Hi, I'd like us to build a robot mower that prints. You enter a word or a simple picture on the mower itself. It then mows the lawn so that the letters stay standing in shorter grass. The customers are clubs, hotels and families with a party coming up. Letters 1.5 m tall have to be readable, and it should cut anywhere from 25 to 60 mm so that the contrast shows. It's a premium product, sold from our own web shop, about 10,000 a year.

It should run for 1.5 hours on a charge, then drive into a dock and charge by itself. The dock gets designed afterwards, around the mower. Some lawns slope by 35%. It lives outside in sun and rain, so IP24. Children and pets will be around, so it has to pass the robot mower safety standard, EN 50636-2-107. Anyone must be able to stop it with the flat of a hand, without aiming. It'll run into trees and garden chairs all day, and that mustn't hurt it or them.

It ships fully assembled in one parcel, and the customer lifts it out and starts it without tools. Please keep it within 650 x 650 x 300 mm and 12.5 kg. Parcels get dropped, and returns of something this bulky eat the profit. Nothing fragile should stick out, and whatever wears or gets scraped, battery included, should be replaceable at home with ordinary hand tools.

# The design

## What the letters ask of the cutter

A plain letter is seven cells high, so 1.5 m allows cells of 1500 / 7 = 214 mm. That is the widest stroke the cutter may make.

| Way to draw | Result |
|---|---|
| One disc, 179 mm cut | 7 x 179 = 1.25 m letters; one motor, one lift |
| One disc, 240 mm cut | mows faster, but 7 x 240 = 1.68 m: too coarse |
| Row of small cutters | finer lines, but a motor and a lift for each |

I take the single 179 mm disc. Its three blades pivot 62 mm from the spindle and swing back when they hit a stone. At 2,850 rpm a 3 g blade pulls on its shoulder screw with 0.003 x 0.0715 x 298² = 19 N.

To leave a letter standing, I could stop the disc or raise it. A stopped disc still ploughs through the grass at cutting height. Raising it to 70 mm clears the letter and trims it level, so the cutter gets a lift from 20 to 70 mm.

## Raising the blades

The cutter motor stands in a cup on an arm that slides on two 8 mm rods. A Tr8 x 2 screw drives it. Its lead angle is 5.2°, below the 8.5° friction angle at a coefficient of 0.15, so it holds without a brake.

About 1 kg hangs 124 mm from the rods, and the nut lifts it 38 mm from them. This presses the bushes with some 18 N at each end. Weight, friction and bellows add up to 10 + 5 + 2 = 17 N.

The 600 rpm gearmotor drives the screw through 40 and 24 teeth at 1,000 rpm, or 33 mm/s. The full stroke takes 1.5 s. The mower would roll 0.6 m in that time, so it halts at each edge of a letter. Printing is slower for it, but each cut ends at one place, in the arc of the disc's front edge.

## Climbing 35% without rearing

Two driven rear wheels and two front casters let it turn on the spot. Four driven wheels would climb better, but they scrub sideways in turns and would scar the print. The wheels are 260 mm, inside the 300 mm height.

| Axis | Needs | Has |
|---|---|---|
| Each wheel | slope 10.8 x 9.81 x 0.33 x 0.13 / 2 = 2.3 N m, plus about 0.6 for rolling | 5 N m rated, limited to 3.3 forward |
| Lift | 17 N | 30 N |
| Spindle | depends on the grass; to be measured before release | 0.2 N m |

The limit is there because wheel torque also lifts the nose. I estimate the centre of mass 73 mm ahead of the axle. On the slope that holds the nose down to about 3.6 N m a wheel, less a little because the casters slide freely in their brackets. A steel beam across the caster brackets supplies 0.4 of this; without it the limit would be too high. The battery's middle lies 15 mm ahead of the axle for the same reason. If a root still rears the mower, the carrying grip under the tail lands as a skid.

A rear wheel carries 41 N. Three times that, 29.5 mm outside its bearing, bends the 12 mm axle with 3.6 N m, or 21 MPa. The gearbox's own bearings hold the axle's inner end, and their load in a sideways knock still has to be tested. The casters share 25 N; I size each for a 75 N jolt.

## Bumps, hands and a lifted mower

**Bumps.** A fixed body with a front bumper misses knocks from the side. Instead the whole shell floats on four rubber mounts, 22 N/mm together, and magnets over two sensors read its shift. At the motors' full 35 rpm, or 0.48 m/s, 10.8 kg would move it 0.48 x √(10.8 / 22,000) = 10.6 mm, past its 10 mm of float. The controller therefore caps the wheels at 30 rpm, or 0.41 m/s, where it moves 9 mm. Wheels that still push, with up to 2 x 3.3 / 0.13 = 51 N, make that 2.3 + √(2.3² + 9²) = 11.6 mm, so before release the cap must fall further or the drives must let go in time. The nose is 43 mm wider than the wheels on each side, so an obstacle ahead meets the shell first. Beside the tail the wheels stand bare. What has to be worked out is a shell that clears them by its float, takes a knock on its rear corners and still lets the wheels come off. Its weight then sets what the nose needs.

**Stop.** A small button needs aiming, and a large one on sliding guides can jam when pressed at a corner. I hinge a 73 x 148 mm panel 30 mm ahead of its well, so a press anywhere turns it. Four degrees give 66 x tan 4° = 4.6 mm at the switch, which opens after 2.7.

**Lift.** Each caster drops 10 mm when the mower is picked up, and a magnet in its pin leaves a sealed switch.

The stop switch lies in the coil circuit of the motor relay. Two hanging casters also open the relay. Neither needs software. The cutter bridge then brakes the blades.

Lifted by its tail grip or by one side, though, the mower keeps a caster on the ground and the blades turn on. Before release, raising any end or side must open the relay, wherever the mower is held. What has to be worked out is how to feel a rear wheel hang, as its axle is fixed to the tub, and how to tell a raised caster from one over a hollow. A tilt sensor alone won't do: a tail raised by 100 mm tilts the mower no more than a 35% slope does.

## Water, leads and supply

A sealed tub holds the circuit boards, the computer and the receiver. Its cover squeezes a 4.5 mm cord into a 3.6 mm groove, by 20%. A rubber bellows closes the cutter opening. Each stroke moves about 0.4 litres of air, so the tub breathes through a water-repellent vent.

The pack gives 25.2 V x 5 Ah = 126 Wh. Its 1.25 mm² leads run to a 10 A fuse; the limits of all loads add up to 9.4 A. The leads of the cutter, casters and sensor boards follow the side walls. The cutter's leads flex in a loop between two clips. The cover's leads have slack, so it can be held 100 mm above the tub while they are plugged in.

The main bought parts are the motors, screw, rods, bearings, seals, mounts, switches, battery, satellite receiver, computer and 8 inch display. Two contact strips under the tub meet the dock's springs as the mower backs in.

## What each piece is made of

At 10,000 a year moulds pay for nearly everything. They ask for draft, even walls, mostly 2 to 3 mm thick, and ribs in place of thick sections.

| Pieces | Material | Process |
|---|---|---|
| Shell | ASA | moulded, painted |
| Studs, screen tray, wheel discs | ASA | moulded in colour |
| Nose lip, wheel caps | PP | moulded |
| Stop panel | PC | moulded |
| Tub, cover, hatch, grip, rims, shield, bellows ring | PP-GF30 | moulded |
| Carriage, lift frame, motor flanges, caster brackets and forks, stop lever, cutter disc | PA6-GF30 | moulded |
| Motor gear; screw gear and caster wheels | acetal; PA6 | moulded |
| Tyres | TPE | moulded over the rims |
| Bellows | EPDM | moulded |
| Hatch gasket, battery pad, glass tape | foam | die-cut |
| Axles; cutter hub | stainless 303; aluminium | turned |
| Caster pins; stop springs | stainless 304 | headed; coiled |
| Blades | stainless 420 | stamped, hardened, ground |
| Contacts | brass | stamped, nickelled |
| Front beam | mild steel | sawn, drilled, zinc-plated |
| Three kinds of circuit board | FR4 | etched, populated |

## Building and repairing it

1. Rods, carriage, screw and lift frame go into the tub from above; bellows and shield follow from below.
2. The wheel drives slide into side ports, and the casters and beam are screwed on.
3. Main board, cover, battery and hatch close the tub. The wheels follow.
4. The shell, complete with screen and stop panel, is plugged in and held by four nuts from below.
5. The cutter disc goes on last.

At home the battery comes out through a hatch with six screws, and each blade hangs on one screw. A wheel comes off after its cap, its disc and one screw.

## Check against the brief

| Target | Verdict |
|---|---|
| Entry on the mower | touch screen provided; its software isn't shown and has to be tried |
| 1.5 m letters | to be tested: the cells allow 1.25 m, but each cut ends in an arc 89 mm deep, and position errors come on top |
| Cut 25 to 60 mm | height met: 20 to 70; over a 60 mm background the letters stand only 10 mm higher, which has to be tried on a lawn; if it doesn't show, the lift must reach higher |
| 1.5 h | to be tested: 126 Wh / 55 W = 2.3 h |
| 35% slope | to be tested: torque suffices, but the margin against rearing is thin, and wet grass may slip |
| IP24 | to be tested |
| Sun | outer PP and PC are UV-stabilised; the heat of pack, screen and closed tub has yet to be worked out |
| EN 50636-2-107 | not met until every way of lifting stops the blades; then to be tested, above all foot access under the open front of the shield, and the black stop panel's colour and marking |
| Stop with a flat hand | to be tested: a press anywhere turns the panel, but the force is highest at its front edge |
| Bumps | missed in reverse: a wheel that backs into something beside the tail isn't sensed, so before release the shell must reach round behind both wheels, at some cost in weight, and the nose must gain enough weight to keep the margin against rearing; ahead missed while the wheels push on: 11.6 mm against 10 at the controller's cap of 30 rpm, or 9 if they let go at once, so cap or cut-out must change |
| Size | met: 580 x 562 x 260, or 270 high with hanging casters |
| 12.5 kg | to be weighed: estimated at 10.8 without the added shell and nose weight |
| Self-charging | contacts provided; to be tested with the dock |
| No tools at first start | met: ships assembled |
| Home repair | met for battery, blades, wheels, caster wheels (a clip and a pin), nose lip (four screws) and grip (two); a scraped shell comes off by four nuts, but screen, stop panel and other fittings must be moved to the new one |
| Parcel drops | to be tested; the glass lies 0.3 mm below its rim |
| 10,000 a year | moulds suit it; not costed |

At 126 Wh the battery is above the 100 Wh limit for simplified shipping, so the parcel travels as declared dangerous goods.

The model still lacks the three changes named above: the lift sensing for every end and side, the shell round behind both wheels, and the added weight in the nose. The sums for slope and bumps must be redone with them.

design.py (build123d, millimetres) builds the pieces and their assembly, and ends with product, the parts list, where each made piece names the folder of its shop programs. Its other words: bodies: what moves as one, the first standing still; joins: how the copies of a body hold; joints: a tree, each at 0 in the pose drawn; stops: copies that meet at the end of a range; couples: gears, screws, belts and cables; followers: pushed along until they touch; rolls: how it runs on the floor; springs: their two ends; cables: drawn only; order: each copy with the way it comes from, and how far; show: about six seconds of the product at work; along: threaded on before the wire is fixed; slings: cloth or cord fast to two bodies; yearly: how many are made in a year; spec: the ratings, loads, sizes and flows of such a product; drives: what moves each axis; tools: tool points with their payload; unit: two parts of one bought reducer or screw. Part 1 of 4:

FILE: design.py
"""A robot mower that cuts text into a lawn. x forward, y left, origin on the ground under the rear axle."""
import functools
import math

from build123d import *


# Mouldings and thread-forming screws
WALL, THIN, RIB = 3, 2.5, 1.8
DRAFT, FINE_DRAFT = 1.5, 0.7
BIG, MID, SMALL, TINY = 4.2, 3.5, 2.9, 2.5
BOSS_D = {BIG: 8.6, MID: 7.2, SMALL: 6}
PILOT_D = {BIG: 3.3, MID: 2.8, SMALL: 2.3, TINY: 2}
CLEAR_D = {BIG: 4.7, MID: 4, SMALL: 3.3, 3: 3.4, 4: 4.5, 5: 5.5, 6: 6.6}
SCREW_L = {BIG: 16, MID: 13, SMALL: 9.5, TINY: 8}
PRESS, GLUE_GAP, SLIP = 0.08, 0.2, 0.15  # on the diameter of a seat; that of the axle's bearing is bored to IT7
JOURNAL, SLIDE, FLOAT = -0.025, 0.01, 0.5  # the axle's journal is f7, for retaining compound, the lead screw's are g6; room at a bearing that doesn't locate its shaft
CORD, FINE_CORD, BIG_CORD, GLAND_DEPTH, GLAND_W = 1.5, 1, 2, 0.77, 1.3  # O-rings, and their recesses in cords
FLAT_RING, FLAT_GAP = 1, 0.8  # rubber ring under a flange, free and squeezed
TAP_DRILL, EDGE, SET_SCREW = {4: 3.3, 5: 4.2}, 0.5, (5, 6)
SIDES = (-1, 1)

# Shell
CROWN_X, CROWN_Y, CROWN_DROP = (-180, 450), 300, 63
CROWN_Z = (234, 282, 256, 213, 178, 99)  # poles of the centre line, evenly spaced from tail to nose
TAIL_X, TAIL_R, WAIST = 46, 209, 171
NOSE_X, NOSE_R, NOSE_HALF, NOSE_LEAN = 420, 1150, 281, 5
SHOULDER_X, SHOULDER_ANGLE = 147, 68
PLAN_RADII = (48, 62, 46, 24)  # tail corner, hollow before the wheel, shoulder, nose corner
SKIRT_Z, EDGE_R = 36, 11
TAIL_HEM = ((-400, 74), (-110, 74), (-50, 58))  # lets the dock's springs pass, 17 above the contacts, as the mower backs in
HEM = (*TAIL_HEM, (110, 56), (215, 52), (335, SKIRT_Z), (700, SKIRT_Z))
ARCH_W, ARCH_TOP = 60, 158  # clears the wheel drive, whose ribs stop the shell after 10 of float
LIP_HALF, LIP_Z, LIP_TOP, LIP_BACK = 232, 43, 61, 1.5
LIP_EDGE = LIP_TOP - 0.3
LIP_SCREW_Y, LIP_SCREW_BACK, LIP_INSERT, LIP_SLOT = (70, 200), 20, (5, 8), 2  # the outer screws stand in slots
COMB_X, COMB_ROWS, COMB_PITCH, COMB_HALF, COMB_DEPTH = 292, 3, 44, 222, 8  # honeycomb under the nose
GUSSET_REACH, GUSSET_T = 45, 2.6  # at the posts of the mounts

# Screen, in the plane of its glass
SCREEN_AT, SCREEN_TILT = (26, 0, 257), 14
SCREEN = Plane(SCREEN_AT).rotated((0, SCREEN_TILT, 0))
SCREEN_L, SCREEN_W, SCREEN_ARC, SCREEN_CORNER = 247, 238, 285, 20
PLINTH_RIM, PLINTH_TAPER, PLINTH_BLEND = 3, 25, 7
RECESS_TAPER, LEDGE_DEPTH, LEDGE_W, RECESS_DEPTH = 15, 7.1, 12, 15
GLASS_L, GLASS_T, BEZEL, TRAY_GAP, TRAY_WALL = 226, 3, 2.6, 0.4, 2.2
DISPLAY_X, DISPLAY_SIZE = 116, (114, 184, 5.5)
TRAY_TOP = -0.3
TRAY_SCREWS = [(x, s * 82) for x in (34, 200) for s in SIDES]
TRAY_LEAD, PLUG_HOLE = (36, 50), 30  # the display's plug passes the hole in the shell
TRAY_VENT, TRAY_VENT_D, TRAY_VENT_HOLE = (36, -50), 10, 3
TAPE_X, TAPE_SIZE, TAPE_W, TAPE_CORNER, TAPE_T = 115, (220, 229), 6, 24, 1.5  # thick enough for the 0.7 by which the tray outgrows the glass in the sun
SPRUE_AT, SPRUE_HOLE = (140, 0), 10  # hidden under the tray
DRAINS = ((226.5, RECESS_DEPTH, 8), (241, LEDGE_DEPTH, 6))  # at the low ends of pan and ledge: x, depth, diameter

# Stop panel and studs
PANEL_X, PANEL_L, PANEL_R, PANEL_CORNER, PANEL_GAP = -10, 76, 77, 14, 1.4
RING_X, RING_D = -48, 32
PANEL_FLOOR, SPRING_TOP = 238.5, 251
HINGE_X, HINGE_Y, HINGE_Z, HINGE_D, HINGE_PLAY, STOP_ANGLE = 20, 52, 241, 4, 0.3, 4  # 30 ahead of the panel, so that a press anywhere on it turns the lever
LEVER_TAIL, LEVER_KNEE = -64, -2
STOP_AT, STOP_D, STOP_GAP, STOP_STROKE, STOP_PLUNGER = (-46, 0), 12, 1.5, 6.2, 23  # the switch opens after 1.2 of its stroke
SPRING_POSTS = [(STOP_AT[0], s * 40) for s in SIDES]
PANEL_POSTS, POST_D, POST_PLAY = [*SPRING_POSTS, (-22, 0)], 7, 2  # they pass the well's floor without touching it
SPRING_D, SPRING_WIRE, SPRING_FREE, SPRING_COILS = 14, 0.8, 17, 3.5
STUD_COUNT, STUD_R, STUD_PITCH, STUD_D, STUD_FLOOR, STUD_H, STUD_GAP = 6, 188, 19, 30, 233, 14, 3

# Wheels, along their axis from the middle of the tyre
WHEEL_R, WHEEL_W, WHEEL_Y = 130, 60, 208
RIM_R, CAP_D = 110, 76
TREAD = ((120, 26), (127.5, 15))  # shoulder of the tyre: radius, half width
GROOVES, GROOVE_SLANT, GROOVE_W, GROOVE_DEPTH = 24, 29, 2.6, 2
KEY_R, KEY_W = 120, 38  # ring of the rim that lies inside the tyre
WEB_Z, HUB_Z, HUB_END, HUB_D, SPOKES, SPOKE_TOP = -24, -16, 12, 18.4, 6, 5
DISC_EDGE = 26
DISC_FOOT, DISC_T, DISC_SEAT, DISC_HOLE, DISC_SCREW_R = 18, 2.2, 17, 44, 29
CAP_FOOT, CAP_BEAD, LUG_W, LUG_ANGLES = DISC_SEAT + DISC_T, 0.55, 12, (60, 180, 300)  # the cap snaps under lugs
BEAD_Z, LUG_Z = CAP_FOOT + 1, CAP_FOOT + 2.4
PRY_W, PRY_DEPTH, PRY_ANGLE = 6, 2.2, 120  # notch for a screwdriver

# Wheel drives, outward from the gearbox's face
PORT_Y, PORT_D, PORT_SCREW = 150, 46, 24
FLANGE_W, FLANGE_T, FLANGE_L, FLANGE_TUBE = 60, 4.4, 40, 27.6
GEARBOX_D, GEARBOX_L, CAN_L, ENCODER_L = 42, 50, 67, 14
MOTOR_PILOT, MOTOR_SHAFT, MOTOR_FLAT, GEARBOX_PCD, GEARBOX_SHAFT_L = 25, 8, 3, 35, 22
AXLE_D, AXLE_START, COLLAR_D, COLLAR_END, AXLE_BEARING_Z, AXLE_SEAL_Z = 12, 4, 19, 24.5, 26, 32.7  # journal for a 6801 bearing
AXLE_SHOULDER, AXLE_END = AXLE_BEARING_Z - FLOAT, WHEEL_Y + HUB_END - PORT_Y
AXLE_BORE_END, AXLE_SET_Z, HEX_AF, HEX_L, AXLE_TAP, AXLE_DRILL = 23, (10.5, 17.5), 10, HUB_END - HUB_Z, 14, 17

# Tub, cover and hatch
TUB_PLAN = ((-127, 55), (-100, 98), (-37, 98), (-37, 138), (205, 138), (258, 72))
TUB_CORNER, TUB_LOW, TUB_HIGH, TAIL_STEP, STEP_X, RIM_Z = 12, 58, 104, -45, 90, 169
SEAL_D, SEAL_GROOVE, SEAL_DEPTH, RIM_W = 4.5, 5.4, 3.6, 7.4
COVER_TOP, COVER_KNEE, COVER_INSET = 210, 110, 3.4
EAR_FEET = ((-127, 30, 180), (-82, 98, 90), (-33.5, 134.5, 135), (46, 138, 90), (124, 138, 90), (196, 138, 90), (258, 48, 0))  # on the wall, and the way out
EAR_OUT = 11
BAY_X, BAY_SIZE, BAY_TOP = 15, (77.5, 139.5), 104  # ahead of the axle, so that the nose stays down on a slope of 35%; only its ribs come near the pack
PACK_SIZE, PACK_Z, PACK_PLAY, PAD_T, STRAP = (75, 137, 42), 60, 0.3, 3, (60, 20, 3)
HATCH_SIZE, GASKET_T, GASKET_GAP, GASKET_W = (110, 174), 3, 2, 6
HATCH_SCREWS = [(BAY_X + s * x, y) for x, y in ((28, -80), (48.5, 0), (28, 80)) for s in SIDES]
GASKET_CORNER, PAD_CORNER, PAD_NOTCH = 3, 4, (30, 28)
PACK_LEAD = (37, 30)
SADDLE_Y, SADDLE_GAP = 64, 0.6
CONTACT_X, CONTACT_Y, CONTACT_SIZE, CONTACT_PITCH, CONTACT_CORNER, STUD_M = 45, 110, (52, 16, 1.21), 36, 4, 4
SWITCH_AT, VENT_AT, VENT_D, VENT_HOLE = (-72, -80), (-104, 28), 30, 6  # the tub breathes through the vent at each stroke of the bellows
REAR_MOUNT, MOUNT_ARM = (-57, 123), -66
SOCKET_AT, SOCKET_D, PLUG_BEND, PLUG_ARM = (0, 90), 10, 15, 24
PACK_GROMMET, LEAD_GROMMET = (20, 25, 2), (12, 17, 2)  # hole, flange and its thickness; the lead's plug passes the hole
PACK_GROMMET_BORE, CASTER_LEAD_AT = 15, (222, 88)
TUB_CLIP, COVER_CLIP, CLIP_BOSS_H = (96, 108, 130), (70, 104, 195), 12  # under the cable

# Grip under the tail; it is also the skid that catches the mower when it rears 20 degrees
GRIP_LEG, GRIP_X, GRIP_W, GRIP_Z, GRIP_TOP, GRIP_FOOT = (-96, 78), -135, 20, 42, 60, 16

# Casters, along the bracket from the swivel
CASTER_AT, BRACKET_ANGLE, TRAIL, CASTER_D, CASTER_W = (335, 140), 9, 20, 70, 30
CASTER_DROP = 10  # when the mower is lifted
BRACKET_L, BRACKET_W, BRACKET_Z, TOWER_D = 192, 26, 84, 15.6
BRACKET_SCREWS, BRACKET_PEGS, PEG_D, PEG_SLOT = (-180, -138), (-170, -130), 4, 0.6  # the rear peg stands in a slot
FORK_W, FORK_TOP, FORK_HUB_Z, FORK_HUB_D, FORK_LEG = 44, 79, 72, 16.6, 4.2
PIN_D, PIN_L, PIN_HEAD, PIN_EDGE, PIN_POINT, PIN_RECESS = 7.8, 48, (14, 3), 0.6, 0.8, 1  # drops freely in plain bushes of 8, which close as they are pressed in; the recess in its head takes a magnet
FORK_BORE = PIN_D - PRESS
PIN_CLIP, GROOVE_Z = (7, 14, 0.9), FORK_W + 0.6  # DIN 6799: groove, outside, thickness
HALL_SIZE, HALL_X, HALL_Z, HALL_SCREWS, HALL_LEAD_D = (26, 11, 3.2), -22, 118.5, (-19, -30), 3  # level with the magnet; it lets go after half of the drop
BEAM_AT, BEAM_SIZE, BEAM_HOLE = -46, (5 / 8 * IN, 400, IN / 4), 5  # flat bar 5/8 x 1/4 inch
BEAM_SEAT, BEAM_SPIGOT, BEAM_BOSS = (9.4, 2.5), 2, 13  # its counterbores find a spigot on each bracket

# Cutter, up from the underside of the blades. Like other lawn printers it writes with one disc: its finest line is 179 wide, so letters are 1.3 m tall or more
CUTTER_X, CUT_HEIGHT, CUT_RANGE = 190, 30, (20, 70)
BLADE_SIZE, BLADE_CORNER, BLADE_EYE, BLADE_HOLE, BLADE_BEVEL, BLADE_R, BLADES = (35, 18, 0.61), 1, 8, 5.3, 20, 62, 3
DISC_D, DISC_Z, HUB_FACE, HUB_PCD = 140, 1.1, 12, 25
HUB_SPIGOT, HUB_FLANGE, HUB_TOP, HUB_SET_Z = (14, 3), (34, 6), 27, 22.5
CUP_D, CUP_Z, DECK_Z, DECK_TOP, GUIDE_Z = 88, 28, 90, 102, 56
CUTTER_MOTOR, CUTTER_PCD, CUTTER_SHAFT_L, CUTTER_SHAFT_TAP = (57, 55), 38, 19, 10
SHIELD_D, SHIELD_FOOT, SHIELD_SCREW_R, OPENING_D, CLAMP_SCREW_R = 196, -3, 33.5, 110, 71
SHIELD_ROOF, SHIELD_BOSS_R, SHIELD_SKIRT, SHIELD_RAMP = 15.5, 43, (-60, 40), 20  # the skirts at its sides run from x to x
BELLOWS_R, BELLOWS_T, BELLOWS_BEND, BELLOWS_FLANKS = (45, 56.6), 0.8, 1.2, 9  # it closes to 17 and opens to 67
BEAD_GAP, BEAD_H, BELLOWS_FLANGE = 1.6, 0.3, 1.4  # beads on both sides of a flange are squeezed by 20%
CUP_CLIP_SCREW, CUP_CLIP_TURN = (-11, 50), 45  # the clip points along the loop of the cutter's leads, which flexes at each stroke

# Lift
SCREW_X, SCREW_D, SCREW_LEAD, JOURNAL_D, SCREW_FOOT = 104, 8, 2, 5, 99  # Tr8 x 2 with journals for 625 bearings
RODS, ROD_D, ROD_Z, ROD_L = [(66, s * 48) for s in SIDES], 8, 62, 120
ROD_SLOT, ROD_END_GAP = 1, 1.5  # the left rod stands in slots, so that the carriage sets the distance; an O-ring presses each rod down
BUSH_D, BUSH_L, BUSH_FLANGE, ARM_WALL, SCREW_CLIP = 10, 6.5, 1, 3.5, (4, 9, 0.7)
FRAME_Z, FRAME_FOOT, FRAME_LEGS = 179, 121, [(106, s * 64) for s in SIDES]
FRAME_PLAN = ((42, 24), (56, 60), (98, 78), (120, 78))
DECK_PLAN = ((88, 23), (63.5, 41.5), (68.5, 54.5), (104, 36), (175, 38))
NUT_Z, NUT_PCD = 98, 16
MODULE, MOTOR_TEETH, SCREW_TEETH, GEAR_Z, GEAR_W, GEAR_HUB, BACKLASH = 1, 40, 24, 188, 6, 7.5, 0.3
LIFT_MOTOR_X = SCREW_X - MODULE * (MOTOR_TEETH + SCREW_TEETH) / 2
MAGNET_D, MAGNET_T, HOME_MAGNET = 10, 3, (104, 24)

# Boards
BOARD_T = 1.6
MAIN_AT, MAIN_SIZE = (-71, 0, 117), (74, 140)
MAIN_HOLES = [(s * 26, k * 62) for s in SIDES for k in (-1, 0, 1)]
SENSOR_AT, SENSOR_SIZE, SENSOR_HOLES = (176, 92, 180), (26, 48), [(0, s * 19) for s in SIDES]
HEIGHT_AT, HEIGHT_SIZE, HEIGHT_HOLES = (100, 35, 189), (32, 28), [(s * 11, 9) for s in SIDES]
COMPUTER_AT, COMPUTER_SIZE, COMPUTER_HOLE = (6, -68, 199), (56, 85), 2.7
COMPUTER_HOLES = [(s * 24.5, y) for s in SIDES for y in (-39, 19)]
RECEIVER_AT, RECEIVER_SIZE = (-88, 0, 198), (46, 56)
RECEIVER_HOLES = [(s * 19, t * 24) for s in SIDES for t in SIDES]
BEARINGS = {"6801": (12, 14.9, 21, 5), "625": (5, 8.5, 16, 5)}  # ISO 15: bore, inner ring, outside, width

# Lift motor
GEAR_MOTOR_SPUR_D = 37  # gearbox diameter
GEAR_MOTOR_SPUR_GEARS = 22  # gearbox length
GEAR_MOTOR_SPUR_CAN = 34.5  # motor diameter
GEAR_MOTOR_SPUR_CAN_L = 30.8  # motor length behind the gearbox
GEAR_MOTOR_SPUR_OFF = 7  # shaft from the gearbox's middle
GEAR_MOTOR_SPUR_SHAFT = 6  # shaft diameter
GEAR_MOTOR_SPUR_FLAT = 5.5  # shaft over its flat
GEAR_MOTOR_SPUR_SHAFT_L = 21  # shaft's end from the front
GEAR_MOTOR_SPUR_FLAT_L = 12  # length of the flat
GEAR_MOTOR_SPUR_BOSS = 12  # boss round the shaft, diameter
GEAR_MOTOR_SPUR_BOSS_H = 6  # boss height
GEAR_MOTOR_SPUR_RING = 31  # circle of the six M3 threads, diameter
GEAR_MOTOR_SPUR_ENCODER = 13  # length of the encoder, 0 without

# Shell mounts, 22 N/mm together in shear: a push of 45 N shifts the shell by 2, a bump at mowing speed by 10
RUBBER_BUFFER_D = 20  # diameter
RUBBER_BUFFER_H = 30  # height over the plates, without studs
RUBBER_BUFFER_THREAD = 6  # thread, major diameter
RUBBER_BUFFER_PLATE = 2  # thickness of the plates
RUBBER_BUFFER_STUD = 18  # at each end
FLANGE_NUT_S, FLANGE_NUT_M, FLANGE_NUT_DC, FLANGE_NUT_EDGE = 10, 6, 14.2, 1.1  # DIN 6923: across flats, height, flange and its edge

# Main switch
SWITCH_D, SWITCH_HEAD, SWITCH_BUTTON, SWITCH_TRAVEL, SWITCH_THREAD_L, SWITCH_DEPTH = 16, 18, 12, 2.5, 15, 26

# Cable clips
P_CLIP_W, P_CLIP_T, P_CLIP_REACH, P_CLIP_TOP, BUNDLE_D, LEAD_D = 10, 1.2, 8, 2.6, 10, 4  # the screw stands P_CLIP_REACH from the cable's side

# Ring terminals
RING_TERMINAL_HOLE = 4.3  # hole in the ring
RING_TERMINAL_B = 8  # ring's outer diameter
RING_TERMINAL_T = 0.75  # ring thickness
RING_TERMINAL_F = 7  # from the stud's axis to the sleeve
RING_TERMINAL_H = 10  # sleeve length
RING_TERMINAL_BARREL = 3.3  # barrel's outer diameter; its bore is BARREL - 2 T
RING_TERMINAL_BARRELL = 4.8  # barrel length
RING_TERMINAL_SLEEVE = 4.3  # sleeve diameter before crimping


def tan(angle):
    return math.tan(math.radians(angle))


def polar(r, angle, x=0, y=0):
    return x + r * math.cos(math.radians(angle)), y + r * math.sin(math.radians(angle))


def circle_of(r, count, start=0, x=0, y=0):
    return [polar(r, start + 360 * k / count, x, y) for k in range(count)]


def both(points):
    return [(x, s * y) for x, y in points for s in SIDES]


def closed(half):
    """A symmetric outline, anticlockwise, from its left half given from tail to nose."""
    return [(x, -y) for x, y in half] + list(half[::-1])


def on_bracket(along, s):
    x, y = polar(along, BRACKET_ANGLE, *CASTER_AT)
    return x, s * y


def shifted(at, points):
    return [(at[0] + x, at[1] + y) for x, y in points]


MOUNT_H = RUBBER_BUFFER_H
STUD_ANGLES = [180 + STUD_PITCH * (k - (STUD_COUNT - 1) / 2) for k in range(STUD_COUNT)]
STUDS = [polar(STUD_R, a, TAIL_X) for a in STUD_ANGLES]
EARS = both([polar(EAR_OUT, a, x, y) for x, y, a in EAR_FEET])
MOUNTS = [(*p, RIM_Z) for p in both([REAR_MOUNT])] + [(*on_bracket(MOUNT_ARM, s), TUB_HIGH) for s in SIDES]
BRACKET_BOSSES, PEGS = ([on_bracket(along, s) for s in SIDES for along in places] for places in (BRACKET_SCREWS, BRACKET_PEGS))
BEAM_SCREWS = [on_bracket(BEAM_AT, s) for s in SIDES]
GRIP_LEGS, CASTER_LEADS = both([GRIP_LEG]), both([CASTER_LEAD_AT])
DISC_SCREWS = circle_of(DISC_SCREW_R, 3)
CLAMP_SCREWS = circle_of(CLAMP_SCREW_R, 4, 45)
SHIELD_SCREWS = circle_of(SHIELD_SCREW_R, 3)
CONTACT_STUDS = both([(CONTACT_X + s * CONTACT_PITCH / 2, CONTACT_Y) for s in SIDES])
GEARBOX_SCREWS, CUTTER_SCREWS = (circle_of(d / 2, 4, 45) for d in (GEARBOX_PCD, CUTTER_PCD))
PORT_SCREWS = both([(s * PORT_SCREW, PORT_SCREW) for s in SIDES])
LIFT_MOTOR_SCREWS = circle_of(GEAR_MOTOR_SPUR_RING / 2, 3, 60, LIFT_MOTOR_X - GEAR_MOTOR_SPUR_OFF)
SENSOR_SCREWS = both(shifted(SENSOR_AT, SENSOR_HOLES))
BUMP_MAGNETS, BUMP_MAGNET_Z = both([(SENSOR_AT[0] + 8, SENSOR_AT[1] - 6)]), 196.5  # ahead and inboard of the sensors: their sum reads a bump along, their difference one across
VENT_HOLES = [VENT_AT, *circle_of(1.5 * VENT_HOLE, 6, 0, *VENT_AT)]
TUB_CLIP_SCREWS = [(TUB_CLIP[0], s * (TUB_CLIP[1] + d / 2 + P_CLIP_REACH)) for s, d in zip(SIDES, (LEAD_D, BUNDLE_D))]
COVER_CLIP_SCREWS = both([(COVER_CLIP[0], COVER_CLIP[1] + LEAD_D / 2 + P_CLIP_REACH)])
TUB_FLOOR, TUB_DECK = TUB_LOW + WALL, TUB_HIGH + WALL
PANEL_SKIRT = PANEL_FLOOR + (HINGE_X - PANEL_X + PANEL_L - PANEL_GAP) * tan(STOP_ANGLE)  # its rear edge bottoms in the well
LEVER_Z = COVER_TOP - THIN + STOP_PLUNGER + STOP_GAP
HINGES, SADDLE_Z = both([(HINGE_X, HINGE_Y)]), HINGE_Z - (HINGE_D + HINGE_PLAY) / 2
STEM_HEAD_Z = FORK_HUB_Z + GROOVE_Z
TOWER_TOP, CASTER_MAGNET_Z = STEM_HEAD_Z - CASTER_DROP - BUSH_FLANGE, STEM_HEAD_Z + PIN_HEAD[1] - PIN_RECESS
DRIVES = [Pos(0, s * PORT_Y, WHEEL_R) * Rot(-90 * s, 0, 0) for s in SIDES]  # z points outward


# Features that many pieces share

def turned(*profile):
    """A body of revolution about z through (radius, z)."""
    with BuildPart() as body:
        with BuildSketch(Plane.XZ):
            Polygon(*profile, align=None)
        revolve(axis=Axis.Z)
    return body.part


def rod(d, z0, z1):
    return Solid.make_cylinder(d / 2, abs(z1 - z0), Plane.XY.offset(min(z0, z1)))


def ring(bore, outside, height):
    return turned((bore / 2, 0), (outside / 2, 0), (outside / 2, height), (bore / 2, height))


def post(d, tip, root, draft=FINE_DRAFT):
    """A boss of diameter d at its tip, which thickens toward its root."""
    return turned((0, tip), (d / 2, tip), (d / 2 + abs(root - tip) * tan(draft), root), (0, root))


def pilot(size, mouth, depth):
    """The cored hole for a thread-forming screw, with its lead-in; depth is negative downward."""
    r, way = PILOT_D[size] / 2, math.copysign(1, depth)
    return turned((0, mouth), (r + 0.4, mouth), (r, mouth + 0.5 * way), (r - abs(depth) * tan(FINE_DRAFT), mouth + depth), (0, mouth + depth))


def seat(d, mouth, depth):
    """A straight bore for a bearing, bush, insert or pin, with its lead-in."""
    way = math.copysign(1, depth)
    return turned((0, mouth), (d / 2 + 0.4, mouth), (d / 2, mouth + 0.5 * way), (d / 2, mouth + depth), (0, mouth + depth))


def funnel(top):
    """The hole for a mount's stud, with a cone that finds it as the shell is set on."""
    r = CLEAR_D[RUBBER_BUFFER_THREAD] / 2
    return turned((0, top - WALL), (r, top - WALL), (r, top - 2), (r + 2, top), (0, top))


def gland(d, cord, mouth, way):
    """The recess for an O-ring round a barrel or screw of diameter d."""
    return rod(d + 2 * GLAND_W * cord, mouth, mouth + way * GLAND_DEPTH * cord)


def face_groove(mouth, way):
    """The groove for an O-ring 48 x 2."""
    floor = mouth + way * GLAND_DEPTH * BIG_CORD
    return turned((23.85, mouth), (26.55, mouth), (26.5, floor), (23.9, floor))


def rod_sockets(mouth, floor):
    """A round socket for the right guide rod and a slot for the left one; each is narrowest at its floor."""
    with BuildPart() as sockets:
        with BuildSketch(Plane.XY.offset(floor)):
            with Locations(RODS[0]):
                Circle((ROD_D + SLIP) / 2)
            with Locations(RODS[1]):
                SlotCenterToCenter(ROD_SLOT, ROD_D + SLIP, rotation=90)
        extrude(amount=mouth - floor, taper=-0.6)
    return sockets.part


def waisted(d, z0, z1, straight=0):
    """A through hole that two core pins form from both ends."""
    mid, flare = (z0 + z1) / 2, (z1 - z0 - straight) / 2 * tan(1.2)
    waist = [(d / 2, z) for z in sorted({mid - straight / 2, mid + straight / 2})]
    return turned((0, z0), (d / 2 + flare, z0), *waist, (d / 2 + flare, z1), (0, z1))


def spread(shape, points):
    return [Pos(*p) * shape for p in points]


def outline(points, radius, grow, z):
    """An anticlockwise polygon with round corners, grown all round."""
    corners, hollow = [], []
    for a, b, c in zip(points[-1:] + points[:-1], points, points[1:] + points[:1]):
        u, v = (Vector(b) - Vector(a)).normalized(), (Vector(c) - Vector(b)).normalized()
        corners.append(Vector(b) + Vector(u.Y + v.Y, -u.X - v.X) * (grow / (1 + u.dot(v))))
        hollow.append(u.cross(v).Z < 0)
    with BuildSketch() as sketch:
        Polygon(*[(p.X, p.Y) for p in corners], align=None)
        for kind, r in ((False, radius + grow), (True, radius - grow)):
            picked = [v for v in sketch.vertices() if any(h == kind and (Vector(v) - p).length < 0.01 for p, h in zip(corners, hollow))]
            if picked and radius:
                fillet(picked, r)
    return sketch.sketch.moved(Pos(0, 0, z))


def drafted(points, radius, tip, root, grow=0, draft=DRAFT):
    """A prism whose outline is grown by `grow` at its root, and narrows toward its tip."""
    with BuildPart() as body:
        loft([outline(points, radius, grow - abs(root - z) * tan(draft), z) for z in (root, tip)], ruled=True)
    return body.part


def oblong(size, x=0, y=0):
    return [(x + s * size[0] / 2, y + t * size[1] / 2) for s, t in ((-1, -1), (1, -1), (1, 1), (-1, 1))]


def rib(a, b, tip, root, t=RIB, slope=0):
    """A drafted rib from a to b, t thick at its root; with a slope, the end b falls back by so much at the tip."""
    run, lean = Vector(b) - Vector(a), abs(root - tip) * tan(FINE_DRAFT)
    along = run.normalized()
    across = Vector(-along.Y, along.X)
    levels = ((root, 0, 0, t / 2), (tip, lean, lean + slope, t / 2 - lean))
    wires = [Wire.make_polygon([Vector(*a, z) + along * u + across * (s * w) for u, s in ((u0, -1), (run.length - u1, -1), (run.length - u1, 1), (u0, 1))]) for z, u0, u1, w in levels]
    return Solid.make_loft(wires, ruled=True)


def side_profile(points, half_width):
    with BuildPart() as body:
        with BuildSketch(Plane.XZ):
            Polygon(*points, align=None)
        extrude(amount=half_width, both=True)
    return body.part


def flatted(d, flat, z0, z1):
    """A round bar with a flat that lies `flat` from its axis, toward +x."""
    return rod(d, z0, z1) - Solid.make_box(d, 2 * d, 2 * abs(z1 - z0), Plane((flat, -d, min(z0, z1) - 1)))


# Shell and what it carries

def crown_z(x, y):
    t = (x - CROWN_X[0]) / (CROWN_X[1] - CROWN_X[0])
    return sum(math.comb(5, k) * t**k * (1 - t) ** (5 - k) * z for k, z in enumerate(CROWN_Z)) - CROWN_DROP * (y / CROWN_Y) ** 2


@functools.cache
def crown(drop=0):
    """All that lies under the shell's doubly curved top."""
    x0, x1 = CROWN_X
    poles = [[(x0 + (x1 - x0) * k / 5, side * CROWN_Y, z - drop + CROWN_DROP * (-1 if side else 1)) for side in (-1, 0, 1)] for k, z in enumerate(CROWN_Z)]
    return Solid.extrude(Face.make_bezier_surface(poles), (0, 0, -300))


def nose_centre(z):
    return NOSE_X - NOSE_R - (z - SKIRT_Z) * tan(NOSE_LEAN)


def behind_nose(y, back):
    """The point that lies so far behind the nose's face, at the top of the lip."""
    return nose_centre(LIP_TOP) + math.sqrt((NOSE_R - back) ** 2 - y**2), y


LIP_SCREWS = both([behind_nose(y, LIP_SCREW_BACK) for y in LIP_SCREW_Y])


def shell_plan(z, inset):
    d = inset + (z - SKIRT_Z) * tan(DRAFT)
    tail, waist, half, nose = TAIL_R - d, WAIST - d, NOSE_HALF - d, NOSE_R - d
    knee = SHOULDER_X + d * tan(SHOULDER_ANGLE / 2)
    left = [(TAIL_X - math.sqrt(tail**2 - waist**2), waist), (knee, waist), (knee + (half - waist) / tan(SHOULDER_ANGLE), half), (nose_centre(z) + math.sqrt(nose**2 - half**2), half)]
    right = [(x, -y) for x, y in left]
    with BuildSketch() as plan:
        with BuildLine():
            Polyline(left)
            ThreePointArc(left[-1], (nose_centre(z) + nose, 0), right[-1])
            Polyline(right)
            ThreePointArc(right[0], (TAIL_X - tail, 0), left[0])
        make_face()
        for (x, y), r, way in zip(left, PLAN_RADII, (-1, 1, -1, -1)):
            fillet([v for v in plan.vertices() if math.hypot(v.X - x, abs(v.Y) - y) < 0.01], r + way * d)
    return plan.sketch.moved(Pos(0, 0, z))


def screen_outline(depth, inset, length=None):
    half, arc = SCREEN_W / 2 - inset, SCREEN_ARC - inset
    x = SCREEN_L - SCREEN_ARC + math.sqrt(arc**2 - half**2)
    with BuildSketch() as sketch:
        with BuildLine():
            Polyline((x, half), (inset, half), (inset, -half), (x, -half))
            ThreePointArc((x, -half), (SCREEN_L - inset, 0), (x, half))
        make_face()
        fillet(sketch.vertices(), max(SCREEN_CORNER - inset, 3))
        if length:
            with Locations((length, 0)):
                Rectangle(SCREEN_L, SCREEN_W, align=(Align.MIN, Align.CENTER), mode=Mode.SUBTRACT)
    return sketch.sketch.moved(Pos(0, 0, -depth))


def screen_block(top, bottom, inset, taper=RECESS_TAPER):
    with BuildPart() as block:
        loft([screen_outline(depth, inset + depth * tan(taper)) for depth in (top, bottom)], ruled=True)
    return block.part


def screen_recess(grow, top):
    """The stepped pan in which the screen lies, grown all round."""
    return screen_block(top, LEDGE_DEPTH + grow, -grow) + screen_block(1, RECESS_DEPTH + grow, LEDGE_W - grow)


def panel_block(z0, z1, inset, draft):
    """The D of the stop panel; it widens upward by the draft."""
    sections = []
    for z in (z0, z1):
        d = inset - (z - SPRING_TOP) * tan(draft)
        with BuildSketch(Plane.XY.offset(z)) as sketch:
            with Locations((PANEL_X - PANEL_L + PANEL_R, 0)):
                Circle(PANEL_R - d)
            with Locations((PANEL_X - d, 0)):
                Rectangle(3 * PANEL_R, 3 * PANEL_R, align=(Align.MIN, Align.CENTER), mode=Mode.SUBTRACT)
            fillet(sketch.vertices().group_by(Axis.X)[-1], PANEL_CORNER - d)
        sections.append(sketch.sketch)
    with BuildPart() as block:
        loft(sections, ruled=True)
    return block.part


def scallops(grow):
    with BuildPart() as pocket:
        with BuildSketch(Plane.XY.offset(STUD_FLOOR - grow)):
            with Locations((STUD_R + 20, 0)):
                SlotCenterToCenter(40, STUD_D + 2 * STUD_GAP + 2 * grow)
        extrude(amount=30, taper=-2)
    return [Pos(TAIL_X, 0) * Rot(0, 0, a) * pocket.part for a in STUD_ANGLES]


@functools.cache
def shell_form(inset):
    """The shell's outside, or with an inset the room under it."""
    with BuildPart() as form:
        loft([shell_plan(z, inset) for z in (10, 275)], ruled=True)
        add(crown(inset * 1.07), mode=Mode.INTERSECT)
        fillet(max(form.faces(), key=lambda f: f.center().Z).edges(), EDGE_R - inset)
        add(SCREEN * screen_block(inset * 2, 30, inset * 0.8 - PLINTH_RIM, -PLINTH_TAPER))
        if not inset:
            deck = max((f for f in form.faces() if f.inner_wires()), key=lambda f: f.area)
            fillet(deck.inner_wires()[0].edges(), PLINTH_BLEND)
            fillet(form.faces().filter_by(SCREEN).edges(), 1.5)
    return form.part


@functools.cache
def under_hem():
    """All that lies under the shell's lower edge, with the arches for the axles and the lip."""
    with BuildPart() as body:
        add(side_profile([*HEM, (HEM[-1][0], -100), (HEM[0][0], -100)], 500))
        with BuildSketch(Plane.XZ) as arch:
            Polygon((-ARCH_W / 2 - 6, 0), (ARCH_W / 2 + 6, 0), (ARCH_W / 2, ARCH_TOP), (-ARCH_W / 2, ARCH_TOP), align=None)
            fillet(arch.vertices().group_by(Axis.Y)[-1], ARCH_W / 2 - 2)
        extrude(amount=500, both=True)
        with BuildSketch(Plane.YZ.offset(HEM[-2][0] + 10)) as notch:
            Polygon((-LIP_HALF - 20, SKIRT_Z - 5), (LIP_HALF + 20, SKIRT_Z - 5), (LIP_HALF, LIP_TOP), (-LIP_HALF, LIP_TOP), align=None)
            fillet(notch.vertices().group_by(Axis.Y)[-1], 14)
        extrude(amount=300)
    return body.part


def honeycomb():
    step = COMB_PITCH * math.sqrt(3) / 2
    centres = [(COMB_X + i * step, (j + i % 2 / 2) * COMB_PITCH) for i in range(COMB_ROWS) for j in range(-6, 6)]
    cell = circle_of((COMB_PITCH - RIB) / math.sqrt(3), 6)
    with BuildPart() as comb:
        add(drafted(oblong(((COMB_ROWS - 1) * step + 12, 2 * COMB_HALF), COMB_X + (COMB_ROWS - 1) * step / 2), 0, 60, 200, 2, FINE_DRAFT))
        add(crown(WALL + COMB_DEPTH), mode=Mode.SUBTRACT)
        add(crown(1), mode=Mode.INTERSECT)
        add([Pos(x, y, crown_z(x, y) - WALL) * drafted(cell, 0, 30, -40, 40 * tan(FINE_DRAFT), FINE_DRAFT) for x, y in centres if abs(y) < COMB_HALF + COMB_PITCH / 2], mode=Mode.SUBTRACT)
    return comb.part


def gussets(x, y, tip):
    """They spread a bump from the post of a mount into the skin; ahead of a front post a full web runs into the honeycomb."""
    root, fall = crown_z(x, y) + 16, GUSSET_REACH - 7
    if x < 0:
        return [rib((x, y), polar(GUSSET_REACH, a, x, y), tip + 14, root, GUSSET_T, fall) for a in (0, math.copysign(90, -y))]
    web = rib((x, y), (COMB_X + COMB_PITCH / math.sqrt(3), y), tip + 2, root, GUSSET_T)
    return [web, *[rib((x, y), polar(GUSSET_REACH, a, x, y), tip + 2, root, GUSSET_T, fall) for a in (90, 180, 270)]]


def saddles():
    """Two bearings for the stop lever, open downward; a washer on the boss beside each one closes it."""
    root, face = HINGE_Z + 16, HINGE_Y - BOSS_D[SMALL] / 2
    with BuildPart() as pair:
        add(spread(post(BOSS_D[SMALL], SADDLE_Z, root), HINGES))
        add([rib((HINGE_X - 5.5, s * (face - 1)), (HINGE_X + 5.5, s * (face - 1)), SADDLE_Z, root, 2.6) for s in SIDES])
        with BuildSketch(Plane.XZ):
            with Locations((HINGE_X, SADDLE_Z - HINGE_D / 2)):
                SlotOverall(3 * HINGE_D + 2 * HINGE_PLAY, HINGE_D + HINGE_PLAY, rotation=90)
        extrude(amount=face + HINGE_PLAY / 2, both=True, mode=Mode.SUBTRACT)
    return pair.part


def pan_holes():
    """For the display's plug, the tray's vent and screws, and the rain."""
    floor = [(*TRAY_LEAD, PLUG_HOLE), (*TRAY_VENT, TRAY_VENT_D), *[(*p, 3.7) for p in TRAY_SCREWS]]
    holes = [(x, y, RECESS_DEPTH, d) for x, y, d in floor] + [(x, 0, depth, d) for x, depth, d in DRAINS]
    return [Pos(SCREEN.from_local_coords((x, y, -depth - WALL / 2))) * post(d, -6, 6, 1) for x, y, depth, d in holes]


@functools.cache
def make_shell():
    """The red body: one skin with the screen's pan, the well of the stop panel and the scallops; ribs and bosses hang under it."""
    with BuildPart() as room:
        add(shell_form(WALL))
        add([SCREEN * screen_recess(WALL, -2), panel_block(PANEL_FLOOR - WALL, 270, -WALL, 1), *scallops(WALL - 0.2)], mode=Mode.SUBTRACT)
        add(honeycomb(), mode=Mode.SUBTRACT)
        for x, y, z in MOUNTS:
            add([Pos(x, y) * post(12.4, z + MOUNT_H, crown_z(x, y) + 4), *gussets(x, y, z + MOUNT_H)], mode=Mode.SUBTRACT)
        for x, y in LIP_SCREWS:
            add([Pos(x, y) * post(LIP_INSERT[0] + 6, LIP_TOP, crown_z(x, y) + 4), rib((x, y), behind_nose(y, 0), LIP_TOP + 2, crown_z(x, y), 2.6)], mode=Mode.SUBTRACT)
        add(saddles(), mode=Mode.SUBTRACT)
        add(spread(post(MAGNET_D + 4, BUMP_MAGNET_Z, BUMP_MAGNET_Z + 8), BUMP_MAGNETS), mode=Mode.SUBTRACT)
    with BuildPart() as shell:
        add(shell_form(0))
        add([SCREEN * screen_recess(0, -2), panel_block(PANEL_FLOOR, 270, 0, 1), *scallops(0)], mode=Mode.SUBTRACT)
        add(spread(post(POST_D + POST_PLAY + 2.8, PANEL_FLOOR + 2.5, PANEL_FLOOR), SPRING_POSTS))  # collars that centre the springs
        add(room.part, mode=Mode.SUBTRACT)
        add(under_hem(), mode=Mode.SUBTRACT)
        add([
            *[Pos(x, y) * (seat(7, z + MOUNT_H, 12) + post(5.9, crown_z(x, y) - 4.5, z + MOUNT_H + 11)) for x, y, z in MOUNTS],
            *[Pos(x, y) * (seat(LIP_INSERT[0] + 1, LIP_TOP, LIP_INSERT[1]) + post(4.7, crown_z(x, y) - 5, LIP_TOP + 7, 0.6)) for x, y in LIP_SCREWS],
            *spread(post(POST_D + POST_PLAY, PANEL_FLOOR - WALL - 1, PANEL_SKIRT), PANEL_POSTS),
            *spread(pilot(SMALL, SADDLE_Z, SCREW_L[SMALL]), HINGES),
            *spread(seat(MAGNET_D + GLUE_GAP, BUMP_MAGNET_Z, MAGNET_T), BUMP_MAGNETS),
            *spread(rod(CLEAR_D[SMALL], STUD_FLOOR - 5, STUD_FLOOR + 1), STUDS),
            *pan_holes(),
            Pos(*SPRUE_AT) * rod(SPRUE_HOLE, COVER_TOP - 10, SCREEN_AT[2]),
        ], mode=Mode.SUBTRACT)
    return shell.part


def nose_band(z0, z1, outer, inner):
    """A strip that follows the nose, between two distances behind its face."""
    with BuildPart() as band:
        with Locations((nose_centre(LIP_TOP), 0)):
            add(turned((NOSE_R - inner + abs(z1 - z0) * tan(1), z0), (NOSE_R - outer - abs(z1 - z0) * tan(1), z0), (NOSE_R - outer, z1), (NOSE_R - inner, z1)).rotate(Axis.Z, 180))
    return band.part


def make_nose_lip():
    """The dark strip in the arch of the nose, with four gusseted tabs."""
    top = LIP_EDGE
    with BuildPart() as lip:
        add([nose_band(LIP_Z, top, LIP_BACK, LIP_BACK + WALL), nose_band(top - THIN, top, LIP_BACK + 1, LIP_BACK + 11)])
        with BuildSketch(Plane.YZ.offset(CASTER_AT[0])):
            Polygon((-LIP_HALF + 6, LIP_Z - 1), (LIP_HALF - 6, LIP_Z - 1), (LIP_HALF - 5, top + 1), (-LIP_HALF + 5, top + 1), align=None)
        extrude(amount=100, mode=Mode.INTERSECT)
        for x, y in LIP_SCREWS:
            add([drafted(oblong((22, 26), x + 2, y), 3, top - THIN, top), Pos(x, y) * rod(LIP_INSERT[0] + 6, top, LIP_TOP)])
            add([rib(behind_nose(y + s * 9, LIP_BACK + 1.6), (x - 7, y + s * 9), LIP_Z + 3, top - 1, 2, 19) for s in SIDES])
        add(spread(rod(CLEAR_D[LIP_INSERT[0]], top - THIN, LIP_TOP), LIP_SCREWS[:2]), mode=Mode.SUBTRACT)
        with BuildSketch(Plane.XY.offset(top - THIN)):
            with Locations(LIP_SCREWS[2:]):
                SlotCenterToCenter(LIP_SLOT, CLEAR_D[LIP_INSERT[0]], rotation=90)
        extrude(amount=LIP_TOP - top + THIN, taper=-FINE_DRAFT, mode=Mode.SUBTRACT)
    return lip.part


def make_stud():
    """A hollow button, screwed from inside the shell."""
    r = STUD_D / 2
    with BuildPart() as stud:
        add(post(STUD_D - 0.7, STUD_H, 0, DRAFT))
        fillet(stud.edges().sort_by(Axis.Z)[-1], 2)
        add(turned((3, 0), (r - 2.2, 0), (r - 2.5, STUD_H - 2.2), (3.15, STUD_H - 2.2)), mode=Mode.SUBTRACT)
        add(pilot(SMALL, 0, STUD_H - 2), mode=Mode.SUBTRACT)
    return stud.part


def make_stop_panel():
    """The D-shaped stop button: a domed face with a ring, on three posts that are screwed to the stop lever."""
    foot = LEVER_Z + WALL
    with BuildPart() as room:
        add(panel_block(PANEL_SKIRT - 1, 262, PANEL_GAP + 2, -1))
        add(crown(THIN), mode=Mode.INTERSECT)
        add([rib(polar(-SPRING_D / 2 - 0.5, a, *p), polar(SPRING_D / 2 + 0.5, a, *p), SPRING_TOP, 260, 1.5) for p in SPRING_POSTS for a in (0, 60, 120)], mode=Mode.SUBTRACT)  # the springs' seats
    with BuildPart() as ring:
        with Locations((RING_X, 0)):
            add(turned((RING_D / 2 - 0.4, 250), (RING_D / 2 + 0.4, 250), (RING_D / 2 + 1, 262), (RING_D / 2 - 1, 262)))
        add(crown(0.6), mode=Mode.SUBTRACT)
    with BuildPart() as panel:
        add(panel_block(PANEL_SKIRT, 262, PANEL_GAP, -1))
        add(crown(), mode=Mode.INTERSECT)
        add([room.part, ring.part], mode=Mode.SUBTRACT)
        add([Pos(*p) * post(POST_D, foot, crown_z(*p) - THIN + 1) for p in PANEL_POSTS])
        add([Pos(*p) * pilot(MID, foot, crown_z(*p) - THIN - foot) for p in PANEL_POSTS], mode=Mode.SUBTRACT)
    return panel.part


def lever_line():
    """The middle of the stop lever's plate, from its tail up to the hinge."""
    return [(LEVER_TAIL, LEVER_Z + WALL / 2), (LEVER_KNEE, LEVER_Z + WALL / 2), (HINGE_X - HINGE_D, HINGE_Z), (HINGE_X, HINGE_Z)]


def make_stop_lever():
    """A cranked plate on two stub axles. It carries the panel, and covers the switch's plunger wherever the shell has floated"""
    line, end = lever_line(), HINGE_Y - BOSS_D[SMALL] / 2
    with BuildPart() as lever:
        add(side_profile([(x, z - WALL / 2) for x, z in line] + [(x, z + WALL / 2) for x, z in line[::-1]], end - 3))
        fillet(lever.edges().filter_by(Axis.Z).group_by(Axis.X)[0], 8)
        with BuildSketch(Plane.XZ):
            with Locations(line[-1]):
                Circle(HINGE_D / 2)
        extrude(amount=end, both=True)
        chamfer(lever.faces().filter_by(Axis.Y).group_by(SortBy.AREA)[0].edges(), 0.3)
        add(Pos(LEVER_TAIL + 4, 0) * post(6, PANEL_FLOOR - WALL, LEVER_Z + WALL))  # rests against the well's floor
        add(spread(rod(CLEAR_D[MID], LEVER_Z, LEVER_Z + WALL), PANEL_POSTS), mode=Mode.SUBTRACT)
    return lever.part


def make_stop_spring():
    with BuildPart() as spring:
        with BuildSketch():
            Circle(SPRING_D / 2)
            Circle(SPRING_D / 2 - SPRING_WIRE, mode=Mode.SUBTRACT)
        extrude(amount=SPRING_TOP - PANEL_FLOOR)
    return spring.part


GLASS_SEAT = GLASS_T - TRAY_TOP
TRAY_FLOOR = RECESS_DEPTH - TRAY_WALL


def make_screen_tray():
    """The black frame round the glass, with the crescent ahead of it, and the pan that hides the display."""
    with BuildPart() as tray:
        add([screen_block(-TRAY_TOP, LEDGE_DEPTH - 0.1, TRAY_GAP), screen_block(1, RECESS_DEPTH, LEDGE_W + TRAY_GAP)])
        with BuildPart(mode=Mode.PRIVATE) as room:
            extrude(screen_outline(GLASS_SEAT + TAPE_T, BEZEL, GLASS_L), GLASS_SEAT + TAPE_T, dir=(0, 0, 1), taper=-1)
            add(screen_block(1, TRAY_FLOOR, LEDGE_W + TRAY_GAP + TRAY_WALL) & side_profile([(0, 0), (GLASS_L - 7, 0), (GLASS_L - 8, -RECESS_DEPTH), (0, -RECESS_DEPTH)], SCREEN_W))
            add(spread(post(BOSS_D[SMALL], -GLASS_SEAT - 0.5, -RECESS_DEPTH), TRAY_SCREWS), mode=Mode.SUBTRACT)
        add(room.part, mode=Mode.SUBTRACT)
        add(screen_block(TRAY_WALL - TRAY_TOP, RECESS_DEPTH + 1, TRAY_GAP + 3.2, -1) & side_profile([(GLASS_L + TRAY_WALL, 0), (SCREEN_L, 0), (SCREEN_L, -20), (GLASS_L + TRAY_WALL - 0.4, -20)], SCREEN_W), mode=Mode.SUBTRACT)
        add(screen_block(LEDGE_DEPTH - 0.1, RECESS_DEPTH + 1, 0) & side_profile([(GLASS_L - 7 + TRAY_WALL, 0), (SCREEN_L, 0), (SCREEN_L, -20), (GLASS_L - 8.4 + TRAY_WALL, -20)], SCREEN_W), mode=Mode.SUBTRACT)
        add(spread(pilot(SMALL, -RECESS_DEPTH, 9), TRAY_SCREWS), mode=Mode.SUBTRACT)
        add([Pos(*p) * rod(d, -RECESS_DEPTH, -TRAY_FLOOR) for p, d in ((TRAY_LEAD, LEAD_GROMMET[0]), (TRAY_VENT, TRAY_VENT_HOLE))], mode=Mode.SUBTRACT)
    return tray.part


def make_glass_tape():
    """Bonds and seals the glass to the tray's ledge"""
    with BuildPart() as tape:
        with BuildSketch():
            RectangleRounded(*TAPE_SIZE, TAPE_CORNER)
            offset(amount=-TAPE_W, mode=Mode.SUBTRACT)
        extrude(amount=TAPE_T)
    return tape.part


def make_glass():
    with BuildPart() as glass:
        extrude(screen_outline(GLASS_SEAT, BEZEL + 1, GLASS_L - 1), GLASS_T, dir=(0, 0, 1))
    return glass.part


def make_display():
    with BuildPart() as display:
        with Locations((DISPLAY_X, 0, -GLASS_SEAT)):
            Box(*DISPLAY_SIZE, align=(Align.CENTER, Align.CENTER, Align.MAX))
        with Locations((TRAY_LEAD[0] - 10, TRAY_LEAD[1] - 12, -GLASS_SEAT - 1)):
            Box(DISPLAY_X - TRAY_LEAD[0], 50, 2.5, align=(Align.MIN, Align.CENTER, Align.MAX))  # driver board and its socket
    return display.part


# Wheels

def barrel_profile():
    """The outside of the rim from its middle to one edge, where the tyre grips it."""
    return [(KEY_R + 2, 0), (KEY_R + 1.75, KEY_W / 2), (KEY_R - 1.75, KEY_W / 2), (KEY_R - 2, 1.5), (RIM_R + 0.3, 1.5), (RIM_R, WHEEL_W / 2 - 1)]


def tyre_form(inset):
    half = WHEEL_W / 2 - 1
    shoulder = [(RIM_R, half - inset), *[(r - inset * 0.75, z - inset * 0.65) for r, z in TREAD]]
    with BuildPart() as form:
        with BuildSketch(Plane.XZ):
            with BuildLine():
                Spline(*[(r, -z) for r, z in shoulder], (WHEEL_R - inset, 0), *shoulder[::-1])
                Polyline(shoulder[0], (RIM_R - 5, half - inset), (RIM_R - 5, inset - half), (RIM_R, inset - half))
            make_face()
        revolve(axis=Axis.Z)
    return form.part


@functools.cache
def make_tyre():
    """A crowned tread with two staggered rows of slanting grooves, keyed round the rim's ring."""
    with BuildPart() as groove:
        with BuildSketch(Plane.YZ.offset(TREAD[0][0] - 1)):
            with Locations(Location((0, WHEEL_W / 4 + 2), 90 + GROOVE_SLANT)):
                SlotOverall(WHEEL_W * 0.62, GROOVE_W)
        extrude(amount=15)
        add(tyre_form(GROOVE_DEPTH).rotate(Axis.Z, 180), mode=Mode.SUBTRACT)
    pair = (groove.part, groove.part.mirror(Plane.XY).rotate(Axis.Z, 180 / GROOVES))
    with BuildPart() as tyre:
        add(tyre_form(0))
        half = barrel_profile()[1:]
        add(turned((0, -WHEEL_W), (RIM_R, -WHEEL_W), *[(r, -z) for r, z in half[::-1]], barrel_profile()[0], *half, (RIM_R, WHEEL_W), (0, WHEEL_W)), mode=Mode.SUBTRACT)
        add([g.rotate(Axis.Z, 360 * (k + 0.5) / GROOVES) for g in pair for k in range(GROOVES)], mode=Mode.SUBTRACT)
    return tyre.part

@functools.cache
def make_rim():
    """Barrel, dished web, six spokes, and a hub with a hexagon right through, so that the wheel screw clamps only steel."""
    half, edge, r = barrel_profile()[1:], WHEEL_W / 2, HUB_D / 2
    with BuildPart() as rim:
        add(turned(
            (0, HUB_Z), (22, HUB_Z), (RIM_R - 3.6, WEB_Z), (RIM_R - 3.3, 1 - edge), (RIM_R - 2.4, -edge), (RIM_R - 0.9, -edge),
            *[(a, -z) for a, z in half[::-1]], barrel_profile()[0], *half,
            (RIM_R - 0.9, edge), (RIM_R - 2.2, edge), (RIM_R - 2.9, edge - 1), (RIM_R - 3.6, WEB_Z + THIN),
            (22, HUB_Z + THIN), (r, HUB_Z + THIN), (r - 0.4, HUB_END), (0, HUB_END)))
        with BuildPart(mode=Mode.PRIVATE) as spokes:
            add([rib(polar(r - 2, a), polar(RIM_R - 2, a), SPOKE_TOP, WEB_Z, 2.2) for a in range(0, 360, 360 // SPOKES)])
            with PolarLocations(DISC_SCREW_R, len(DISC_SCREWS)):
                add(post(BOSS_D[MID], DISC_SEAT, WEB_Z))
            add(turned((0, HUB_Z + 1), (22, HUB_Z + 1), (RIM_R, WEB_Z + 1), (RIM_R, -edge), (0, -edge)), mode=Mode.SUBTRACT)
        add(spokes.part)
        with BuildSketch(Plane.XY.offset(HUB_Z)):
            RegularPolygon(HEX_AF / 2 + 0.05, 6, major_radius=False)
        extrude(amount=HEX_L, mode=Mode.SUBTRACT)
        add(countersink(HEX_AF - 0.2, HUB_Z, 1), mode=Mode.SUBTRACT)
        add(spread(pilot(MID, DISC_SEAT, -12.5), DISC_SCREWS) + spread(post(3.4, DISC_SEAT - 15, WEB_Z), DISC_SCREWS), mode=Mode.SUBTRACT)
    return rim.part


def lug_sectors(inner, outer, z0, z1):
    """Pieces of a ring, one at each lug of the wheel disc."""
    band = ring(2 * inner, 2 * outer, z1 - z0).moved(Pos(0, 0, z0))
    return [Rot(0, 0, a) * (band & Solid.make_box(CAP_D, LUG_W, WHEEL_W, Plane((0, -LUG_W / 2, 0)))) for a in LUG_ANGLES]


def lug_windows():
    return lug_sectors(CAP_D / 2 - 3, CAP_D / 2 + 0.25, DISC_SEAT - 1, LUG_Z)


def make_wheel_disc():
    """The domed face of the wheel; its screws and the cap's lugs lie in the well under the cap."""
    outer, cap, face, t = RIM_R - 3.5, CAP_D / 2 + 0.4, WHEEL_W / 2, DISC_T
    catch = CAP_D / 2 - CAP_BEAD + 0.05
    with BuildPart() as disc:
        with BuildSketch(Plane.XZ):
            with BuildLine():
                RadiusArc((outer - 0.2, DISC_EDGE), (cap, face), -1500)
                Polyline((cap, face), (cap - 0.3, DISC_SEAT + t), (DISC_HOLE / 2 + 0.6, DISC_SEAT + t), (DISC_HOLE / 2, DISC_SEAT + 1), (DISC_HOLE / 2, DISC_SEAT), (cap - 0.3 + t, DISC_SEAT), (cap + t, face - t))
                RadiusArc((cap + t, face - t), (outer - t, DISC_EDGE - t), 1500)
                Polyline((outer - t, DISC_EDGE - t), (outer - t + 0.2, DISC_FOOT), (outer, DISC_FOOT), (outer - 0.2, DISC_EDGE))
            make_face()
        revolve(axis=Axis.Z)
        lugs = turned((catch, LUG_Z), (cap + 1, LUG_Z), (cap + 1, LUG_Z + 5), (cap - 0.1, LUG_Z + 5), (catch + 0.02, LUG_Z + 1))
        add([lugs & sector for sector in lug_sectors(catch - 1, cap + 2, LUG_Z - 1, face)])
        add([*spread(rod(CLEAR_D[MID], DISC_SEAT, face), DISC_SCREWS), *lug_windows()], mode=Mode.SUBTRACT)
    return disc.part


def cap_hollow():
    r, roof = CAP_D / 2 - CAP_BEAD, WHEEL_W / 2 - 1.4
    return turned((0, CAP_FOOT), (r - 1.4, CAP_FOOT), (r - 1.7, roof), (0, roof))


def make_wheel_cap():
    """Its skirt ends in a bead that snaps under the lugs of the disc; the bead's back slopes at 45 degrees, so that it can be prised off."""
    r, face = CAP_D / 2 - CAP_BEAD, WHEEL_W / 2 + 0.4
    with BuildPart() as cap:
        add(turned((0, face), (r - 0.6, face), (r - 0.15, face - 0.5), (r, LUG_Z), (r + CAP_BEAD, LUG_Z - CAP_BEAD), (r + CAP_BEAD, BEAD_Z), (r - 0.1, CAP_FOOT), (0, CAP_FOOT)))
        add([cap_hollow(), Rot(0, 0, PRY_ANGLE) * drafted(oblong((2 * PRY_DEPTH, PRY_W), r), 1, CAP_FOOT, face, 0, 1)], mode=Mode.SUBTRACT)
    return cap.part


def make_motor_flange():
    """Carries the gear motor on its pilot, and the axle's bearing and seal in its tube."""
    tube, bearing = FLANGE_TUBE / 2, BEARINGS["6801"]
    with BuildPart() as flange:
        add(drafted(oblong((FLANGE_W, FLANGE_W)), 6, FLANGE_T, 0))
        add([post(FLANGE_TUBE - 0.8, FLANGE_L, FLANGE_T), turned((GEARBOX_D / 2 + 0.2, 0), (PORT_D / 2 - 0.15, 0), (PORT_D / 2 - 0.25, -3.4), (PORT_D / 2 - 0.7, -4), (GEARBOX_D / 2 + 0.35, -4))])
        add([rib(polar(tube - 3, a), polar(27, a), AXLE_BEARING_Z, FLANGE_T - 1, 2.6, 13) for a in range(0, 360, 90)])
        add(turned(
            (0, 0), (MOTOR_PILOT / 2 + 0.4, 0), (MOTOR_PILOT / 2 + 0.05, 0.4), (MOTOR_PILOT / 2 + 0.05, 2.6), (11.3, 2.6), (10.75, AXLE_BEARING_Z - 1), ((bearing[2] - PRESS) / 2, AXLE_BEARING_Z - 0.5),
            ((bearing[2] - PRESS) / 2, AXLE_BEARING_Z + bearing[3]), (9.3, AXLE_BEARING_Z + bearing[3]), (9.1, AXLE_SEAL_Z), (0, AXLE_SEAL_Z)), mode=Mode.SUBTRACT)
        add([seat(22 - PRESS, FLANGE_L, AXLE_SEAL_Z - FLANGE_L), face_groove(0, 1)], mode=Mode.SUBTRACT)  # lip seal 12 x 22 x 7 behind the 6801 bearing
        add(spread(post(CLEAR_D[4], 0, FLANGE_T + 0.1) + gland(4, FINE_CORD, 0, 1), GEARBOX_SCREWS) + spread(post(CLEAR_D[BIG], 0, FLANGE_T + 0.1), PORT_SCREWS), mode=Mode.SUBTRACT)
    return flange.part


def drilled(d, mouth, depth, point=140):
    """A blind hole with the point of its drill."""
    return turned((0, mouth), (d / 2, mouth), (d / 2, mouth + depth), (0, mouth + depth + math.copysign(d / 2 * tan(90 - point / 2), depth)))


def countersink(d, mouth, way):
    return turned((0, mouth), (d / 2 + EDGE, mouth), (0, mouth + way * (d / 2 + EDGE)))


def axle_profile():
    """From the collar's end to the tip: collar, shoulder of the bearing, journal, blank of the hexagon."""
    r, journal, collar = AXLE_D / 2, (AXLE_D + JOURNAL) / 2, COLLAR_D / 2
    return [
        (collar - EDGE, AXLE_START), (collar, AXLE_START + EDGE), (collar, COLLAR_END - EDGE), (collar - EDGE, COLLAR_END), (r + 1, COLLAR_END), (r + 1, AXLE_SHOULDER),
        (journal, AXLE_SHOULDER), (journal, AXLE_END - HEX_L - 1), (r - 0.25, AXLE_END - HEX_L), (r - 0.25, AXLE_END - 1), (r - 1.25, AXLE_END)]


def make_axle():
    """Sits on the motor's shaft with two set screws, and drives the rim by a hexagon."""
    with BuildPart() as axle:
        add(turned((0, AXLE_START), *axle_profile(), (0, AXLE_END)))
        with BuildSketch(Plane.XY.offset(AXLE_END)):
            Circle(COLLAR_D / 2)
            RegularPolygon(HEX_AF / 2, 6, major_radius=False, mode=Mode.SUBTRACT)
        extrude(amount=-HEX_L, mode=Mode.SUBTRACT)
        add([drilled(MOTOR_SHAFT, AXLE_START, AXLE_BORE_END - AXLE_START), countersink(MOTOR_SHAFT, AXLE_START, 1)], mode=Mode.SUBTRACT)
        add([drilled(TAP_DRILL[5], AXLE_END, -AXLE_DRILL), rod(5, AXLE_END - AXLE_TAP, AXLE_END), countersink(4.4, AXLE_END, -1)], mode=Mode.SUBTRACT)
        add([Pos(0, 0, z) * Rot(0, 90, 0) * rod(SET_SCREW[0], 0, COLLAR_D) for z in AXLE_SET_Z], mode=Mode.SUBTRACT)
    return axle.part
